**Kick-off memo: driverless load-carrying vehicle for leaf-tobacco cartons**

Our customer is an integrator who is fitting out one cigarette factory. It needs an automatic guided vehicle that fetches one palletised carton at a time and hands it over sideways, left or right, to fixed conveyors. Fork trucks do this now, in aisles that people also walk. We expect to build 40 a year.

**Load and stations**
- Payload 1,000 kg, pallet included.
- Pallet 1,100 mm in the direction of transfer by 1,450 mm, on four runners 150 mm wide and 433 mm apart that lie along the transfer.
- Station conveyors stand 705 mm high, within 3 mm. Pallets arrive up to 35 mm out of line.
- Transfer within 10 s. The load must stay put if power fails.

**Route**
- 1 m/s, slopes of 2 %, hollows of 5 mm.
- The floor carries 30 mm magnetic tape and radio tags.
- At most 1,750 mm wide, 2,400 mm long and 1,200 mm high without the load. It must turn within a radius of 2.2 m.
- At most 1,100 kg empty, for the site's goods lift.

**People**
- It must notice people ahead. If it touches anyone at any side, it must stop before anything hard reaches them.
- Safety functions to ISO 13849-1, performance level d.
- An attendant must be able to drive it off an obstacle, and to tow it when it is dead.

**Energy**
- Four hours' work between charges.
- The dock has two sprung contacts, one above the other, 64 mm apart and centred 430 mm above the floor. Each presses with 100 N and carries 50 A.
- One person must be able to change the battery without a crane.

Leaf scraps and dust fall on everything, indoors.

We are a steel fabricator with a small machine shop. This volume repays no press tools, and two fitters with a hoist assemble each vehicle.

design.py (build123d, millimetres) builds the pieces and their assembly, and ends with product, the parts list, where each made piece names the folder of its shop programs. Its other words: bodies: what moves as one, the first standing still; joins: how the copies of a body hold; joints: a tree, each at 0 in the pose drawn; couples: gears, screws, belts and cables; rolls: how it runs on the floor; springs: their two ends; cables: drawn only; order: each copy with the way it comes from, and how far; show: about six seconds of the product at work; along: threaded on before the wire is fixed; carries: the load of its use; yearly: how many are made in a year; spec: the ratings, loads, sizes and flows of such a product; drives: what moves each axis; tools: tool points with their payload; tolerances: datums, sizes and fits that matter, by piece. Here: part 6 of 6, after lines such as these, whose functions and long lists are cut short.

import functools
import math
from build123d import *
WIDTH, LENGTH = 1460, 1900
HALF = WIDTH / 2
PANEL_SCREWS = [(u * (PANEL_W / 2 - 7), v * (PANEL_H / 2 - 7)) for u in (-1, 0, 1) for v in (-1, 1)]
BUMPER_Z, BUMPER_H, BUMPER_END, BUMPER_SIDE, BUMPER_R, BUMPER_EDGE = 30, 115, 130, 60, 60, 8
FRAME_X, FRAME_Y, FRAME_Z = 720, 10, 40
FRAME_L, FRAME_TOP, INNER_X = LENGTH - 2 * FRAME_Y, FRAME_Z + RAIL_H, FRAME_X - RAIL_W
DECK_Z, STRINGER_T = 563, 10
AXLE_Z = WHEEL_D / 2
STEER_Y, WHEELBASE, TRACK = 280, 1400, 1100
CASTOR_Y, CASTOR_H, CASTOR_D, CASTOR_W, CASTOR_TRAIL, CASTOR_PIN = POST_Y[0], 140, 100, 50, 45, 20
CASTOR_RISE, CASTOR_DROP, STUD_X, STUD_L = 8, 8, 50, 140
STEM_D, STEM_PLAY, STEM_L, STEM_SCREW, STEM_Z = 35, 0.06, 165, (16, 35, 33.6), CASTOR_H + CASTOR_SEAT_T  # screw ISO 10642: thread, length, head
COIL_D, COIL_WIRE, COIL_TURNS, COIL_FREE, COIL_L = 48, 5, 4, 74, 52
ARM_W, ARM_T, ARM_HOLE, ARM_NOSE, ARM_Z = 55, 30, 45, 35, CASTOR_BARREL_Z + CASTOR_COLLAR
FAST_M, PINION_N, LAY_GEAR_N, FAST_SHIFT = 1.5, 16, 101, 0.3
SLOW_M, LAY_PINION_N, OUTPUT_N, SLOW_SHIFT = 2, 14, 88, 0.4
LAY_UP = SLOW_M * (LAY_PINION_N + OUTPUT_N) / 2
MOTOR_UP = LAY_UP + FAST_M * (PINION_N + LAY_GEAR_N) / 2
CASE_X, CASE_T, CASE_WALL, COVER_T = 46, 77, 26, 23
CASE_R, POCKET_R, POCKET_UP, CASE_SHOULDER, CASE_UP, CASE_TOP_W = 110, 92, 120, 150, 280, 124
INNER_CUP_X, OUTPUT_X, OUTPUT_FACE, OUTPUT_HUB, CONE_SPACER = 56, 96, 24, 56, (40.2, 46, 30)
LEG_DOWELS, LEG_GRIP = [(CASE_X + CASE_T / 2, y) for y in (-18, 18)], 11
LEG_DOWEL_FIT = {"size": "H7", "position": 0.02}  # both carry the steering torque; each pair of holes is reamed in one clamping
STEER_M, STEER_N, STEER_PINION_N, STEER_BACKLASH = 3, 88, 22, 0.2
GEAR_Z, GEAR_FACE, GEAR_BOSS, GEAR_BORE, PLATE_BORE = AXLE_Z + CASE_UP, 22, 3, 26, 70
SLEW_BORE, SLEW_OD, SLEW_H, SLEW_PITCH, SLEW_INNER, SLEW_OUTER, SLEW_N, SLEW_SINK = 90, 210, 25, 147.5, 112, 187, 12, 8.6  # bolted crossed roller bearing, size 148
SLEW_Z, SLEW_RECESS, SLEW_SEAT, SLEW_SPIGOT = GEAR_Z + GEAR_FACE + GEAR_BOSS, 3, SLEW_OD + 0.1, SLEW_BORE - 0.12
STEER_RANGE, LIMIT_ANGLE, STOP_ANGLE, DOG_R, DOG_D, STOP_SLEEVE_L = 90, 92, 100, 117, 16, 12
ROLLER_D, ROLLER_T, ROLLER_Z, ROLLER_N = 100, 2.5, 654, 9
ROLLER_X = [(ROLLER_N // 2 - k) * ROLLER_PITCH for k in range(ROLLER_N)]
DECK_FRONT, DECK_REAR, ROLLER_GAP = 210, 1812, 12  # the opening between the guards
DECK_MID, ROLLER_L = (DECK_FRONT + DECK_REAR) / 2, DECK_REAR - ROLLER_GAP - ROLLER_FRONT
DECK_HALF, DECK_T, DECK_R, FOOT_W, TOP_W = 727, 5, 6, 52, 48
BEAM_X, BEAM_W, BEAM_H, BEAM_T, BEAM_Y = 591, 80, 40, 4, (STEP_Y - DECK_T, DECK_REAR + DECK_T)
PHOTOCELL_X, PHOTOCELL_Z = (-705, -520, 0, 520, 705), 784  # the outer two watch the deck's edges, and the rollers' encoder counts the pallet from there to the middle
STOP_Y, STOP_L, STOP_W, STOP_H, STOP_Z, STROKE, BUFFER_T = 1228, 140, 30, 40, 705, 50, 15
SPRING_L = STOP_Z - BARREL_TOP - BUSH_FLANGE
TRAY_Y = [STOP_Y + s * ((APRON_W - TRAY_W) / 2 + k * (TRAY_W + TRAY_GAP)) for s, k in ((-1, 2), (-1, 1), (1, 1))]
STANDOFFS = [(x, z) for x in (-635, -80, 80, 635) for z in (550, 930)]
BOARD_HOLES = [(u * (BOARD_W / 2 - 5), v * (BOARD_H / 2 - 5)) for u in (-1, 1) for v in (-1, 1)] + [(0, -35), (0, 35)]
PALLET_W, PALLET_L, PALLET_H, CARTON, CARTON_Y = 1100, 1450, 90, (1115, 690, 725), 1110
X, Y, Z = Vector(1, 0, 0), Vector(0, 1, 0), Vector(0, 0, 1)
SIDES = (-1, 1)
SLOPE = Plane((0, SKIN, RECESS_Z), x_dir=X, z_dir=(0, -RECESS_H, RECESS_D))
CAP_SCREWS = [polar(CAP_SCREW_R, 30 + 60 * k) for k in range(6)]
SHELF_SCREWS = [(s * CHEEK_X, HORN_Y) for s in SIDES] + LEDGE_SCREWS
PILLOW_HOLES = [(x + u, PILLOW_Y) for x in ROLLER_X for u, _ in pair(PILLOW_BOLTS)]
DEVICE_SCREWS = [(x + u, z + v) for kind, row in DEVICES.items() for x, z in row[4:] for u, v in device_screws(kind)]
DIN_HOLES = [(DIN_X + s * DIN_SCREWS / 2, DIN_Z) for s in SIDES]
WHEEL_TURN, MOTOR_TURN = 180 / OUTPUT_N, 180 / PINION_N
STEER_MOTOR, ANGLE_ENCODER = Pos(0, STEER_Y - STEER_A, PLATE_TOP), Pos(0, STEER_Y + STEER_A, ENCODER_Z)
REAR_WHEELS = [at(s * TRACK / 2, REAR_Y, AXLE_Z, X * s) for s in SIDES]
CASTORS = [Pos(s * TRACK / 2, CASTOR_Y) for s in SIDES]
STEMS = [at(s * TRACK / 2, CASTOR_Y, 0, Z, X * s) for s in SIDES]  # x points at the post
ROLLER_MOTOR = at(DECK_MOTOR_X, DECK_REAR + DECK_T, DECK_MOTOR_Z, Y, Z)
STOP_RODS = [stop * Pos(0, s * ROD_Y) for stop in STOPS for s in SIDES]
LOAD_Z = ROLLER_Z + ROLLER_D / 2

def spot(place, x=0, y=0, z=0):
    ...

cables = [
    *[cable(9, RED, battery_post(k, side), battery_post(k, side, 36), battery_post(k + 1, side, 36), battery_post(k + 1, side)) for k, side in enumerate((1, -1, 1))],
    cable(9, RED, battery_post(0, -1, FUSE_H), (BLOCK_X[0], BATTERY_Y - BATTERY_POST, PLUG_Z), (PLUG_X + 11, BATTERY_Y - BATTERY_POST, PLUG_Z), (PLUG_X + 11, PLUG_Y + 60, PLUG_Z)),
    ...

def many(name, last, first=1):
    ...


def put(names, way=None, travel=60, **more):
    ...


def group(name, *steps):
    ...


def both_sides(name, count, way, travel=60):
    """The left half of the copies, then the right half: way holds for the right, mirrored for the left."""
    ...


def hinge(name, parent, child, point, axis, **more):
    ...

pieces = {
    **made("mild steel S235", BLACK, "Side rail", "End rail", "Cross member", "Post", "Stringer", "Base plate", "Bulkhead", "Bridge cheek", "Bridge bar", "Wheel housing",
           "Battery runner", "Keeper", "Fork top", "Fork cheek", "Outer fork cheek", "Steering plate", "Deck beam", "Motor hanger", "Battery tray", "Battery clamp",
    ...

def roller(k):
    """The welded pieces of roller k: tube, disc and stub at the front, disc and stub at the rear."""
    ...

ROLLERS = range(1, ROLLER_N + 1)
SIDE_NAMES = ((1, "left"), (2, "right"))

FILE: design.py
bodies = {
    "frame": ["Side rail-1"],
    "leg": ["Gear case-1", "Gear cover-1", "Cover O-ring-1", *many("Gear cover screw", 12), *many("Gear cover dowel", 2), *many("Oil plug", 2), "Inner taper cup-1", "Outer taper cup-1", "Shim-1",
            "Wheel seal-1", "Motor seal-1", "Sealing cap-1", *many("Lay bearing outer ring", 2), "Traction stator-1", "Traction brake-1", "Traction encoder-1", *many("Motor screw", 4), "Steering gear-1",
            *many("Leg screw", 4), *many("Leg dowel", 2), "Steering dog-1", "Slewing outer ring-1", *many("Outer ring screw", SLEW_N),
            "Breather-1", "Bearing cap-1", "Cap O-ring-1", *many("Bearing cap screw", len(CAP_SCREWS)), "Cable mast-1", "Mast foot-1", "Mast grommet-1", *many("Mast screw", 2)],
    "drive wheel": ["Wheel shaft-1", "Cone spacer-1", "Inner taper cone-1", "Outer taper cone-1", "Output gear-1", "Output key-1", "Wheel key-1", "Drive wheel-1", "Tyre-1", "End washer-1", "Lock washer-1", "Wheel bolt-1"],
    "layshaft": ["Layshaft-1", "Lay gear-1", "Lay key-1", "Lay spacer-1", *many("Lay bearing inner ring", 2)],
    "traction rotor": ["Traction rotor-1", "Traction brake disc-1", "Motor pinion-1", "Pinion pin-1"],
    "steering pinion": ["Steering motor shaft-1", "Steering key-1", "Steering pinion-1", "Pinion set screw-1"],
    "encoder pinion": ["Angle encoder shaft-1", "Encoder pinion-1", "Encoder key-1", "Encoder washer-1", "Encoder end screw-1"],
    **{f"{side} wheel": [f"Rear wheel-{k}", f"Tyre-{k + 1}", *many("Rear bearing outer ring", 2 * k, 2 * k - 1)] for k, side in SIDE_NAMES},
    **{f"{side} castor seat": [*(f"{name}-{k}" for name in ("Castor seat", "Castor stem", "Stem screw", "Castor stud", "Castor drop nut", "Castor plate")),
                               *many("Castor stop nut", 3 * k, 3 * k - 2), *many("Castor screw", 4 * k, 4 * k - 3)] for k, side in SIDE_NAMES},
    **{f"{side} castor{part}": [f"{name}-{k}"] for k, side in SIDE_NAMES for part, name in (("", "Castor fork"), (" wheel", "Castor wheel"))},
    "motor sprocket": ["Roller motor shaft-1", "Motor sprocket-1", f"Sprocket key-{ROLLER_N + 1}", f"Sprocket set screw-{ROLLER_N + 1}"],
    **{f"roller {k}": [*roller(k), *(f"{name}-{k}" for name in ("Twin sprocket", "Sprocket key", "Sprocket set screw", "Pillow block ring", "Flange bearing ring")),
                       *(f"Bearing set screw-{n}" for n in (k, k + ROLLER_N))] for k in ROLLERS},
    **{f"{side} stop": [f"Stop bar-{k}", f"Stop buffer-{k}", f"Stop actuator rod-{k}", *many("Stop rod", 2 * k, 2 * k - 1), *many("Stop screw", 3 * k, 3 * k - 2)] for k, side in SIDE_NAMES},
    "load": ["Pallet-1", "Carton-1", *many("Carton strap", 2)],
}

welds = [
    *[(f"Side rail-{k}", other) for k in (1, 2) for other in (*many("End rail", 2), *many("Cross member", 2), *many("Post", 3 * k, 3 * k - 2), *many("Battery runner", 2), "Base plate-1", f"Keeper-{k}")],
    *[(f"Stringer-{k}", post) for k in (1, 2) for post in many("Post", 3 * k, 3 * k - 2)],
    *[(f"Bridge cheek-{k}", other) for k in (1, 2) for other in ("End rail-1", "Cross member-1", f"Bridge bar-{k}")],
    *[(f"Wheel housing-{k}", other) for k in (1, 2) for other in ("End rail-2", "Cross member-2")],
    *[("Base plate-1", member) for member in many("Cross member", 2)],
    *[("Bulkhead-1", post) for post in ("Post-2", "Post-5")],
    *[(f"Side rail-{k}", other) for k in (1, 2) for other in (f"Bridge strut-{k}", *many("Lifting lug", 2 * k, 2 * k - 1))],
    *[seam for k in (1, 2) for seam in ((f"Bridge cheek-{k}", f"Bridge strut-{k}"), (f"Post-{3 * k - 2}", f"Castor arm-{k}"), (f"Castor arm-{k}", f"Castor barrel-{k}"), (f"Battery runner-{k}", "Battery stop-1"))],
    *[seam for k in (1, 2) for seam in (("Bulkhead-1", f"Shelf nut-{k}"), ("Cabinet back-1", f"Cabinet upright-{k}"))],
    ("Battery runner-2", "Catch bush-1"), ("Battery tray-1", "Battery handle-1"), ("Mast foot-1", "Cable mast-1"),
    *[("Front deck rail-1", other) for other in (*many("Deck gusset", 2), *many("Weld nut", len(PILLOW_HOLES)))],
    *[(f"Deck beam-{k}", other) for k in (1, 2) for name in ("Beam end", "Stop barrel") for other in many(name, 2 * k, 2 * k - 1)],
    *[(f"Post-{3 * k}", boss) for k in (1, 2) for boss in many("Weld boss", 2 * k, 2 * k - 1)],
    *[(f"Battery runner-{k}", f"Weld boss-{k + 4}") for k in (1, 2)],
    *[(f"Fork top-{k}", cheek) for k in (1, 2) for cheek in (f"Fork cheek-{k}", f"Outer fork cheek-{k}")],
    *[seam for tube, front, idle, rear, driven in map(roller, ROLLERS) for seam in ((idle, front), (tube, front), (driven, rear), (tube, rear))],
    ("Cabinet shell-1", "Cabinet top-1"), ("Cabinet shell-1", "Panel slope-1"), ("Cabinet top-1", "Panel slope-1"), ("Rear guard-1", "Rear guard top-1"),
    *[(cheek, other) for cheek in many("Recess cheek", 2) for other in ("Cabinet shell-1", "Panel slope-1")],
]
presses = [
    *[(f"{side.title()} cover-1", stud) for k, side in SIDE_NAMES for stud in many("Cover pin", 2 * k, 2 * k - 1)],
    *zip((*many("End rail", 2), *many("Side rail", 2)), many("Lead sleeve", 4)), *[("Steering plate-1", dowel) for dowel in many("Bridge dowel", 2)],
    ("Drive wheel-1", "Tyre-1"), ("Rear wheel-1", "Tyre-2"), ("Rear wheel-2", "Tyre-3"),
    *[(f"Rear wheel-{k}", ring) for k in (1, 2) for ring in many("Rear bearing outer ring", 2 * k, 2 * k - 1)],
    *[("Gear case-1", other) for other in ("Inner taper cup-1", "Wheel seal-1", "Motor seal-1", "Sealing cap-1", *many("Gear cover dowel", 2), *many("Leg dowel", 2))],
    ("Bearing cap-1", "Outer taper cup-1"), *[("Wheel shaft-1", other) for other in ("Inner taper cone-1", "Output gear-1", "Outer taper cone-1")],
    *[("Layshaft-1", ring) for ring in many("Lay bearing inner ring", 2)],
    ("Traction rotor-1", "Pinion pin-1"), ("Cable mast-1", "Mast grommet-1"), ("Cabinet top-1", "Crank plug-1"),
    *[(f"Stop barrel-{k}", f"Stop bush-{n}") for k in range(1, 5) for n in (k, k + 4)],
    *[(f"Castor barrel-{k}", bush) for k in (1, 2) for bush in many("Castor bush", 2 * k, 2 * k - 1)],
    *[("Panel slope-1", nut) for nut in many("Slope nut", len(PANEL_SCREWS))],
    *[("Cabinet back-1", other) for other in (*many("Cabinet nut", 4), *many("Plate standoff", len(STANDOFFS)))],
    *[("Electrical plate-1", standoff) for standoff in many("Board standoff", len(BOARD_HOLES))],
]
joins = [
    *[[a, b, "weld"] for a, b in welds], *[[a, b, "press"] for a, b in presses],
    *[[f"{end} bumper-{k}", f"{end} carrier-{k}", "glue"] for end in ("End", "Side") for k in (1, 2)],
    *[[f"{end} {back}-{k}", f"{end} {front}-{k}", "glue"] for end in ("End", "Side") for k in (1, 2) for back, front in (("bumper", "backing"), ("backing", "switch strip"), ("bumper", "switch strip"))],
    *[[f"Stop bar-{k}", f"Stop buffer-{k}", "glue"] for k in (1, 2)],
    *[[back, pad, "glue"] for back, pad in zip(("Battery tray-1", "Battery tray-1", "Battery clamp-1", *many("Battery", 4), "Battery-4"), many("Battery pad", 3) + many("Battery divider", 5))],
    *[[wheel, f"Battery runner-{k}", "rests"] for k in (1, 2) for wheel in many("Tray wheel outer ring", 2 * k, 2 * k - 1)],
    ["DIN rail-1", "Safety relay-1", "clamp"], ["DIN rail-1", "Terminal row-1", "clamp"], ["Cabinet back-1", "Edge clip-1", "clamp"],
    ["Pendant-1", "Pendant holder-1", "rests"], ["Carton-1", "Pallet-1", "rests"],
    *[[strap, "Carton-1", "tie"] for strap in many("Carton strap", 2)],
]

STOPS_DOWN = {"left stop": -STROKE, "right stop": -STROKE}
joints = [
    hinge("steering", "frame", "leg", (0, STEER_Y, SLEW_Z + SLEW_H / 2), Z, range=[-STEER_RANGE, STEER_RANGE]),
    hinge("traction", "leg", "drive wheel", (0, STEER_Y, AXLE_Z), X),
    hinge("layshaft", "leg", "layshaft", (OUTPUT_X, STEER_Y, AXLE_Z + LAY_UP), X),
    hinge("traction rotor", "leg", "traction rotor", (0, STEER_Y, AXLE_Z + MOTOR_UP), X),
    hinge("steering pinion", "frame", "steering pinion", STEER_MOTOR.position, Z),
    hinge("encoder pinion", "frame", "encoder pinion", ANGLE_ENCODER.position, Z),
    *[hinge(f"{side} wheel", "frame", f"{side} wheel", REAR_WHEELS[k - 1].position, X) for k, side in SIDE_NAMES],
    *[{"name": f"{side} castor seat", "type": "slide", "on": "frame", "moves": f"{side} castor seat", "at": list(spot(STEMS[k - 1], z=ARM_Z)), "axis": [0, 0, 1],
       "range": [-CASTOR_DROP, CASTOR_RISE], "holds_by": "load"} for k, side in SIDE_NAMES],
    *[hinge(f"{side} castor", f"{side} castor seat", f"{side} castor", spot(CASTORS[k - 1], z=CASTOR_H - 13), Z) for k, side in SIDE_NAMES],
    *[hinge(f"{side} castor wheel", f"{side} castor", f"{side} castor wheel", spot(CASTORS[k - 1], 0, CASTOR_TRAIL, CASTOR_D / 2), X) for k, side in SIDE_NAMES],
    hinge("conveyor", "frame", "motor sprocket", ROLLER_MOTOR.position, Y),
    *[hinge(f"roller {k}", "frame", f"roller {k}", (x, DECK_MID, ROLLER_Z), Y) for k, x in zip(ROLLERS, ROLLER_X)],
    *[{"name": f"{side} stop", "type": "slide", "on": "frame", "moves": f"{side} stop", "at": [s * BEAM_X, STOP_Y, DECK_Z], "axis": [0, 0, 1], "range": [-STROKE, 0]} for s, (_, side) in zip(SIDES, SIDE_NAMES)],
    {"name": "load", "type": "slide", "on": "frame", "moves": "load", "at": [0, DECK_MID, LOAD_Z], "axis": [1, 0, 0], "range": [-HALF, HALF], "after": STOPS_DOWN, "lifts_off": True},
]
couples = [
    {"follows": "layshaft", "drive": "traction", "ratio": -OUTPUT_N / LAY_PINION_N, "between": ["Layshaft-1", "Output gear-1"]},
    {"follows": "traction rotor", "drive": "layshaft", "ratio": -LAY_GEAR_N / PINION_N, "between": ["Motor pinion-1", "Lay gear-1"]},
    {"follows": "steering pinion", "drive": "steering", "ratio": -STEER_N / STEER_PINION_N, "between": ["Steering pinion-1", "Steering gear-1"]},
    {"follows": "encoder pinion", "drive": "steering", "ratio": -STEER_N / STEER_PINION_N, "between": ["Encoder pinion-1", "Steering gear-1"]},
    {"follows": "roller 1", "drive": "conveyor", "between": ["Twin sprocket-1", "Motor sprocket-1"], "belt": "Drive chain-1"},
    *[{"follows": f"roller {k + 1}", "drive": f"roller {k}", "between": [f"Twin sprocket-{k + 1}", f"Twin sprocket-{k}"], "belt": f"Chain loop-{k}"} for k in ROLLERS[:-1]],
]

frame_steps = [
    put("Side rail-1"), put(many("End rail", 2) + many("Cross member", 2), X, 100), put("Base plate-1", X, 1400), put("Side rail-2", X, 100),
    put(many("Post", 6) + many("Bridge cheek", 2) + many("Wheel housing", 2) + many("Keeper", 2) + many("Lifting lug", 4), Z, 100), put(many("Bridge strut", 2), Z, 450),
    group("runner 1", put("Battery runner-1"), put("Weld boss-5", -Z)), group("runner 2", put("Battery runner-2"), put("Weld boss-6", -Z), put("Catch bush-1", Y)),
    put("@runner 1", Z, 450), put("@runner 2", Z, 450), put("Battery stop-1", Z),
    *[group(f"castor arm {k}", put(f"Castor arm-{k}"), put(f"Castor barrel-{k}", -Z, 100)) for k in (1, 2)], put("@castor arm 1", X), put("@castor arm 2", -X),
    group("bulkhead", put("Bulkhead-1"), put(many("Shelf nut", 2), -Z)), put("@bulkhead", Z, 450), put(many("Stringer", 2) + many("Bridge bar", 2), Z), *both_sides("Weld boss", 4, X),
]


def bumper_steps(end, k, out, first):
    bolts, inward = many("Bumper bolt", first + 3, first), list(out * -80)
    low, high = (bolts, []) if end == "End" else (bolts[::3], bolts[1:3])
    return [
        group(f"{end} switch {k}", put(f"{end} backing-{k}"), put(f"{end} switch strip-{k}", out, 130)),
        group(f"{end} bumper {k}", put(f"{end} bumper-{k}"), put(f"{end} carrier-{k}", -out), put(f"@{end} switch {k}", -Z, 120)), put(f"@{end} bumper {k}", out, 100),
        *[put(names, path=[inward, [0, 0, z]]) for names, z in ((low, -150), (high, 550)) if names],
    ]


def castor_steps(k):
    """The drop nut draws the spring up to its preload."""
    return [
        put(f"Castor bush-{2 * k - 1}", -Z, 40), put(f"Castor bush-{2 * k}", Z, 40),
        group(f"castor {k}", put(f"Castor seat-{k}"), put(f"Castor stem-{k}", Z), put(f"Stem screw-{k}", -Z), put(f"Castor stud-{k}", Z), *[put(nut, Z, 140) for nut in many("Castor stop nut", 3 * k, 3 * k - 2)],
              put([f"Castor plate-{k}", f"Castor fork-{k}", f"Castor wheel-{k}"], -Z), put(many("Castor screw", 4 * k, 4 * k - 3), -Z, 30), put(f"Castor spring-{k}", Z, 180)),
        put(f"@castor {k}", -Z, 330), put(f"Castor drop nut-{k}", Z, 40),
    ]


def rear_wheel_steps(k):
    out, (a, b) = X * SIDES[k - 1], (2 * k - 1, 2 * k)
    return [
        group(f"rear wheel {k}", put(f"Rear wheel-{k}"), put(f"Tyre-{k + 1}", out, 100), put([f"Rear bearing inner ring-{a}", f"Rear bearing outer ring-{a}"], -out), put(f"Rear axle-{k}", out, 120),
              put([f"Rear bearing inner ring-{b}", f"Rear bearing outer ring-{b}"], out), put(f"Axle collar-{k}", -out)),
        group(f"fork {k}", put(f"Fork top-{k}"), put([f"Fork cheek-{k}", f"Outer fork cheek-{k}"], -Z), put(f"@rear wheel {k}", -Z, 200),
              put(f"Axle bush-{k}", out), put(f"Axle bolt-{k}", out, 170), put(f"Axle nut-{k}", -out)),
        put(f"@fork {k}", -Z, 300), put(many("Fork bolt", 4 * k, 4 * k - 3), Z, 40),
    ]


drive_steps = [
    put("Gear case-1"), put("Inner taper cup-1", X, 90), put(many("Gear cover dowel", 2) + ["Cover O-ring-1"], X),
    group("wheel shaft", put("Wheel shaft-1"), put("Inner taper cone-1", -X, 130), put("Output key-1", Z.rotate(Axis.X, WHEEL_TURN))), put("@wheel shaft", X, 180),
    group("layshaft", put("Layshaft-1"), put("Lay key-1", Z), put("Lay gear-1", -X), put("Lay spacer-1", -X), put(["Lay bearing inner ring-1", "Lay bearing outer ring-1"], -X)), put("@layshaft", X, 100),
    put("Output gear-1", X, 100), put("Cone spacer-1", X), put("Outer taper cone-1", X), put(["Lay bearing inner ring-2", "Lay bearing outer ring-2"], X),  # each shaft stands on an anvil through the case's floor
    put("Gear cover-1", X), put([*many("Gear cover screw", 12), *many("Oil plug", 2), "Breather-1"], X),
    group("bearing cap", put("Bearing cap-1"), put("Outer taper cup-1", -X), put("Shim-1", -X), put("Cap O-ring-1", -X)), put("@bearing cap", X), put(many("Bearing cap screw", len(CAP_SCREWS)), X),
    put(["Wheel seal-1", "Motor seal-1", "Sealing cap-1"], -X, 110), put("Wheel key-1", Z.rotate(Axis.X, WHEEL_TURN), 30),
    group("drive wheel", put("Drive wheel-1"), put("Tyre-1", -X, 100)), put("@drive wheel", -X, 100), put("End washer-1", -X), put("Lock washer-1", -X), put("Wheel bolt-1", -X),
    group("traction motor", put(["Traction stator-1", "Traction rotor-1", "Traction brake-1", "Traction brake disc-1", "Traction encoder-1"]), put("Motor pinion-1", X), put("Pinion pin-1", Z.rotate(Axis.X, MOTOR_TURN), 40)),
    put("@traction motor", -X, 80), put(many("Motor screw", 4), -X, 40),
    put(many("Leg dowel", 2), Z), put("Steering gear-1", Z), put(many("Leg screw", 4) + ["Steering dog-1"], Z),
    put(["Slewing inner ring-1", "Slewing outer ring-1"], Z), put(many("Outer ring screw", SLEW_N), Z),
    group("steering plate", put("Steering plate-1"), put(many("Limit switch", 2), Z), put(many("Limit switch nut", 2), Z), put(many("Limit switch nut", 4, 3), -Z),
          put(many("Steering stop sleeve", 2), -Z), put(many("Steering stop", 2), -Z), put(many("Bridge dowel", 2), Z)),
    put("@steering plate", Z), put(many("Inner ring screw", SLEW_N), Z),
    group("cable mast", put("Mast foot-1"), put("Cable mast-1", Z), put("Mast grommet-1", Y)), put("@cable mast", Z, 80), put(many("Mast screw", 2), Z, 150),
    group("steering motor", put(["Steering motor-1", "Steering motor shaft-1"]), put("Steering key-1", X), put("Steering pinion-1", -Z), put("Pinion set screw-1", X)),
    put("@steering motor", Z, 100), put(many("Steering motor screw", 4), Z, 40),
    group("angle encoder", put(["Angle encoder-1", "Angle encoder shaft-1"]), put("Encoder flange-1", -Z, 80), put(many("Encoder face screw", 3), -Z),
          put("Encoder key-1", X), put("Encoder pinion-1", -Z), put("Encoder washer-1", -Z), put("Encoder end screw-1", -Z)),
    put("@angle encoder", Z, 80), put(many("Encoder screw", 4), Z, 30),
]


def beam_steps(k):
    a, b = 2 * k - 1, 2 * k
    return group(f"beam {k}", put(f"Deck beam-{k}"), put(many("Stop barrel", b, a), -Z, 130), put(f"Beam end-{a}", -Y), put(f"Beam end-{b}", Y), put(many("Stop bush", b, a), Z), put(many("Stop bush", b + 4, a + 4), -Z))


def guide_steps(k, name, inward):
    return [put(f"{name} rail-1", inward), put(many(f"{name} sleeve", 3), inward, 100), put(f"Guide strip-{k}", inward), put(many("Guide washer", 3 * k, 3 * k - 2), inward), put(many(f"{name} screw", 3), inward, 120)]


SWING = 12.5  # degrees by which a roller's front end is raised to clear the cabinet


def roller_steps(k):
    """Each roller goes in, and comes out, alone: its drive stub through the rear rail, then its pillow block down on to the ledge."""
    tube, front, idle, rear, driven = roller(k)
    return [
        group(f"idle end {k}", put(idle), put(front, Y)), group(f"driven end {k}", put(driven), put(rear, -Y)),
        group(f"roller {k}", put(tube), put(f"@idle end {k}", -Y, 130), put(f"@driven end {k}", Y, 130), put([f"Pillow block-{k}", f"Pillow block ring-{k}"], -Y), put(f"Bearing set screw-{k}", Z)),
        put(f"@roller {k}", -Y.rotate(Axis.X, -SWING), 100, turn={"at": [ROLLER_X[k - 1], DECK_REAR + DECK_T / 2, ROLLER_Z], "axis": list(X), "angle": -SWING}),
    ]


deck_steps = [
    put("Rear deck rail-1"), put(many("Photocell", len(PHOTOCELL_X)), -Y), put(many("Photocell nut", len(PHOTOCELL_X)), Y),
    group("roller motor", put(["Roller motor-1", "Roller motor shaft-1"]), put("Motor hanger-1", Y, 100), put(many("Roller motor screw", 4), Y)),
    put(many("Hanger bolt", 3), -Y), put("@roller motor", Y, 40), put(many("Hanger washer", 3), Y), put(many("Hanger nut", 3), Y),
    beam_steps(1), beam_steps(2), put("@beam 1", -Z), put(many("Beam screw", 6, 5), -Y), put("@beam 2", -Z), put(many("Beam screw", 8, 7), -Y),
    group("front deck rail", put("Front deck rail-1"), put(many("Weld nut", len(PILLOW_HOLES)), -Z), put(many("Deck gusset", 2), -Y)), put("@front deck rail", Z), put(many("Beam screw", 4), Y),
    put(many("Apron spacer", 4), Z), group("stop apron", put("Stop apron-1"), put(many("Station link", 2), -Z), put(many("Link screw", 4), Z)), put("@stop apron", Z), put(many("Apron screw", 4), Z),
    put(many("Stop actuator", 2) + many("Stop actuator rod", 2), -Z, 200), put(many("Actuator screw", 4), -Z, 30),
    put(many("Stop spring", 4), Z, 160), put(many("Stop rod", 4), Z, 240), put(many("Stop bar", 2), Z), put(many("Stop screw", 6), Z), *both_sides("Stop buffer", 2, -X),
]

conveyor_steps = [
    put(many("Bearing bolt", 2 * ROLLER_N), -Y), *[step for k in ROLLERS for step in roller_steps(k)],
    put(many("Flange bearing", ROLLER_N) + many("Flange bearing ring", ROLLER_N), Y, 90), put(many("Bearing nut", 2 * ROLLER_N), Y),
    put(many("Pillow washer", 2 * ROLLER_N), Z), put(many("Pillow bolt", 2 * ROLLER_N), Z), put(many("Bearing set screw", 2 * ROLLER_N, ROLLER_N + 1), Z, 20),
    *guide_steps(1, "Front guide", Y), *guide_steps(2, "Guide", -Y),
    put(many("Sprocket key", ROLLER_N + 1), Z, 30), put(many("Twin sprocket", ROLLER_N) + ["Motor sprocket-1"], Y), put(many("Sprocket set screw", ROLLER_N + 1), Z, 30),
    put(many("Chain loop", ROLLER_N - 1) + ["Drive chain-1"], in_place="wound"),
    put(many("Debris tray", len(TRAY_Y)), -X, WIDTH), put(many("Tray screw", 2 * len(TRAY_Y)), Z, 160),
]

electrical_steps = [
    put("Electrical plate-1"), put(many("Board standoff", len(BOARD_HOLES)), Y, 30), put("IO board-1", -Y), put(many("Board screw", len(BOARD_HOLES)), -Y),
    put(["Traction amplifier-1", *many("Servo amplifier", 2), *many("Contactor", 2), "Fuse block-1", "Converter-1", "Vehicle computer-1", "Precharge unit-1", "Safety controller-1", "Sounder-1", "DIN rail-1"], -Y, 90),
    put(many("Device screw", len(DEVICE_SCREWS) + len(DIN_HOLES)), -Y), put("Safety relay-1", X, 260), put("Terminal row-1", X, 180),
]

OUT = SLOPE.z_dir
cabinet_steps = [
    group("panel slope", put("Panel slope-1"), put(many("Slope nut", len(PANEL_SCREWS)), -OUT, 20)),
    put("Cabinet shell-1"), put("@panel slope", OUT, 100), put(many("Recess cheek", 2), Z, 260), put("Cabinet top-1", Z),
    group("operator panel", put("Operator panel-1"), put(["Display-1", "Display screen-1"], OUT), put(many("Display screw", 4), OUT),
          put(["Stop button-1", "Stop button head-1"], OUT), put(["Key switch-1", "Key switch key-1"], OUT), put([*many("Push button", 4), "Reset cap-1", "Start cap-1", "Halt cap-1", "Power cap-1"], OUT),
          put("Pendant socket-1", OUT), put(many("Panel nut", 7), -OUT), put("Pendant holder-1", OUT), put(many("Holder screw", 2), OUT)),
    put("Panel gasket-1", OUT), put("@operator panel", OUT, 80), put(many("Panel screw", 6), OUT),
    put(many("Lamp", 2) + many("Lamp lens", 2), -Y), put(many("Lamp screw", 4), Y), put(many("Ultrasonic sensor", 3), -Y), put(many("Panel nut", 10, 8), Y), put("Radio-1", Z), put(many("Radio screw", 2), -Z), put("Crank plug-1", Z),
]

rear_cover_steps = [
    put("Rear cover-1"), put(many("Lamp", 4, 3) + many("Lamp lens", 4, 3), Y), put(many("Lamp screw", 8, 5), -Y), put(many("Ultrasonic sensor", 6, 4), Y), put(many("Panel nut", 13, 11), -Y),
    put("Charging block-1", Y), put(many("Charging block screw", 4), -Y), put(many("Contact strip", 2), Y), put(many("Contact screw", 4), Y), put(many("Contact washer", 4), -Y), put(many("Contact nut", 4), -Y),
    put(many("Terminal screw", 2), Y), *[put(many(name, 2), -Y) for name in ("Terminal pillar", "Cable lug", "Terminal washer", "Terminal nut")],
]

battery_steps = [
    put("Battery tray-1"), put("Battery handle-1", Y, 450),
    *[step for out, (a, b) in ((-Y, (1, 2)), (Y, (3, 4))) for step in (
        put(many("Tray wheel washer", b, a), out), put(many("Tray wheel inner ring", b, a) + many("Tray wheel outer ring", b, a), out), put(many("Tray wheel screw", b, a), out), put(many("Tray wheel nut", b, a), -out, 30))],
    put("Battery pad-1", Y), put("Battery pad-2", -Y),
    *[step for k in range(1, 5) for step in (group(f"block {k}", put(f"Battery-{k}"), put(f"Battery divider-{k}", -X), *[put("Battery divider-5", X)] * (k == 4)), put(f"@block {k}", Z, 240))],
    group("battery clamp", put("Battery clamp-1"), put("Battery pad-3", -Z)), put("@battery clamp", Z), put(many("Battery clamp screw", 2), Z), put(many("Battery clamp nut", 2), -Z, 30), put("Battery fuse-1", Z),
]

order = [
    *frame_steps, *[put(f"Lead sleeve-{k}", out, 80) for k, out in enumerate((-Y, Y, -X, X), 1)],
    *bumper_steps("End", 1, -Y, 1), *bumper_steps("End", 2, Y, 5), *bumper_steps("Side", 1, -X, 9), *bumper_steps("Side", 2, X, 13),
    *castor_steps(1), *castor_steps(2),
    put(many("Sensor bracket", 2), Y), put(["Sensor bracket-3", *many("Earthing strap", 2)], -Y), put(many("Bracket washer", 4), Y), put(many("Bracket screw", 4), Y), put(many("Bracket washer", 8, 5), -Y), put(many("Bracket screw", 8, 5), -Y),
    put(["Tape sensor-1", "Tag reader-1"], Y), put(many("Tape sensor screw", 2) + many("Tag reader screw", 2), Y), put("Tape sensor-2", -Y), put(many("Tape sensor screw", 4, 3), -Y),
    *rear_wheel_steps(1), *rear_wheel_steps(2),
    group("cabinet back", put("Cabinet back-1"), *both_sides("Cabinet nut", 4, -X), put(many("Plate standoff", len(STANDOFFS)), Y), put(many("Cabinet upright", 2), -Y), put("Edge clip-1", -Z, 20)),
    put("@cabinet back", Z, 820), put(many("Back washer", 4), -Y), put(many("Back screw", 4), -Y),
    put(many("Cable duct", 2), path=[[0, 15, 0], [0, 0, 600]]), *both_sides("Duct screw", 6, -X, 20),
    put("Battery plug-1", Y), put(many("Bulkhead screw", 2), Y), put(many("Bulkhead nut", 2), -Y),
    put(["Isolator-1", "Brake lever-1"], -Y), put(many("Bulkhead screw", 6, 3), path=[[0, -100, 0], [0, 0, 400]]), put(many("Bulkhead nut", 6, 3), Y, 30),
    group("electrical plate", *electrical_steps), put("@electrical plate", -Y, 200), put(many("Plate screw", len(STANDOFFS)), -Y),
    group("drive unit", *drive_steps), put("@drive unit", path=[[0, 0, -200], [0, 35, 0], [0, 0, -560]]), put(many("Bridge bolt", 6), -Z),  # from below, with the frame on stands
    group("cable shelf", put("Cable shelf-1"), put("Drive plug-1", Z), put(many("Drive plug screw", 2), Z), put(many("Drive plug nut", 2), -Z, 30)),
    put("@cable shelf", Z, 100), put(many("Shelf screw", len(SHELF_SCREWS)), Z),  # the cable loop is laid and plugged in from above, before the deck goes on
    group("deck", *deck_steps), put("@deck", Z, 650), put(many("Deck screw", 8), Z), *conveyor_steps,
    group("battery", *battery_steps), put("@battery", -X, 1250),
    put(many("Battery lock screw", 2), path=[[0, 0, 120], [-420, 0, 0]]), put(["Battery catch-1", "Battery catch pin-1"], path=[[0, 40, 0], [0, 0, 120], [-200, 0, 0]]),
    put("Front guard-1", Z, 300),
    group("rear guard", put("Rear guard-1"), put("Rear guard top-1", Z), put(["Stop button-2", "Stop button head-2"], Y), put("Panel nut-14", -Y)), put("@rear guard", Y, 120), put(many("Guard screw", 8), Z),
    group("cabinet", *cabinet_steps), put("@cabinet", -Y, 250), *both_sides("Cabinet screw", 4, X), put(["Pendant-1", "Pendant keypad-1", "Enabling switch-1", "Pendant stop-1"], SLOPE.y_dir, 150),
    group("rear cover", *rear_cover_steps), put("@rear cover", Y, 200), *both_sides("Rear cover screw", 4, X),
    *[step for s, (k, side) in zip(SIDES, SIDE_NAMES) for step in (
        group(f"{side} cover", put(f"{side.title()} cover-1"), put(many("Cover pin", 2 * k, 2 * k - 1), Z)), put(f"@{side} cover", path=[[0, 0, 5], [100 * s, 0, 0]]))],
    *both_sides("Cover fastener", 2, X),
    group("load", put("Carton-1"), put(many("Carton strap", 2), in_place="tied"), put("Pallet-1", -Z)), put("@load", Z, 300),
]

ROLL_OUT = 480

product = {
    "name": "Roller-deck guided vehicle",
    "yearly": 40,
    "pieces": pieces,
    "bodies": bodies,
    "joins": joins,
    "joints": joints,
    "couples": couples,
    "springs": [
        *[{"copy": f"Stop spring-{k + 1}", "from": ["frame", list(spot(rod, z=STOP_Z - SPRING_L))], "to": [f"{SIDE_NAMES[k // 2][1]} stop", list(spot(rod, z=STOP_Z))]} for k, rod in enumerate(STOP_RODS)],
        *[{"copy": f"Castor spring-{k}", "from": [f"{side} castor seat", list(spot(STEMS[k - 1], z=STEM_Z))], "to": ["frame", list(spot(STEMS[k - 1], z=STEM_Z + COIL_L))]} for k, side in SIDE_NAMES],
    ],
    "rolls": {"along": [0, -1, 0], "wheels": [["traction", "Tyre-1"], ["left wheel", "Tyre-2"], ["right wheel", "Tyre-3"],
                                              *[[f"{side} castor wheel", f"Castor wheel-{k}"] for k, side in SIDE_NAMES]], "driven_by": "traction"},
    "drives": [
        # 4.8 N m x 39.7 x 0.95 gives 181; fully laden, rolling, a 2 % slope and 0.3 m/s2 ask 160. The amplifiers limit the peaks.
        {"joint": "traction", "by": ["Traction stator-1", "Traction rotor-1"], "rated": 160, "peak": 250, "speed": 453, "brake": True},
        # 1.27 N m x 300 x 0.8 gives 305; turning the laden tyre on the spot asks 130.
        {"joint": "steering", "by": ["Steering motor-1", "Steering motor shaft-1"], "rated": 200, "peak": 250, "speed": 45},
        # 2.36 N m x 35 x 0.9 gives 74; the rated load asks 35.
        {"joint": "conveyor", "by": ["Roller motor-1", "Roller motor shaft-1"], "rated": 70, "peak": 105, "speed": 257, "brake": True},
        # The springs, less the bar's weight, give 47 N at the top and ask 97 N at the bottom, where the brake holds them. The H-bridge's limit allows no peak.
        *[{"joint": f"{side} stop", "by": [f"Stop actuator-{k}", f"Stop actuator rod-{k}"], "rated": 200, "peak": 200, "speed": 50, "brake": True} for k, side in SIDE_NAMES],
    ],
    "tools": [{"on": "Pallet-1", "at": [0, DECK_MID, LOAD_Z + PALLET_H], "payload_kg": 1000}],  # the payload stands on the middle of the pallet, which spreads it over seven rollers
    "carries": [{"on": many("Roller tube", 8, 2), "newtons": 9810}],
    "tolerances": {
        "Gear case": {"features": [{"at": [CASE_UP - 8, y, x - CASE_X], **LEG_DOWEL_FIT} for x, y in LEG_DOWELS]},
        "Steering gear": {"features": [{"at": [x, y, GEAR_FACE / 2], **LEG_DOWEL_FIT} for x, y in LEG_DOWELS]},
    },
    "cables": cables,
    "order": order,
    "show": [
        {"move": {"traction": 400}, "seconds": 1.5},
        {"move": {"steering": 90}, "seconds": 1},
        {"move": {"steering": 0, **STOPS_DOWN}, "seconds": 1},
        {"move": {"conveyor": -ROLL_OUT, "load": -math.radians(ROLL_OUT) * ROLLER_D / 2}, "seconds": 1.5},
        {"move": {"conveyor": 0, "load": 0}, "seconds": 1.5},
        {"move": {"left stop": 0, "right stop": 0}, "seconds": 0.7},
    ],
    "spec": {
        "size": [2 * (FRAME_X + BUMPER_SIDE), FRAME_L + 2 * BUMPER_END, None], "volts": 48, "watts": 2500,
        "grams": 910000,  # the sum of the empty vehicle's pieces, without cables
        "loads": [{"on": "Stop bar-1", "newtons": 7300, "way": [-1, 0, 0]}],  # 1000 kg run on to the buffer at full speed, with the rollers still driving
    },
}
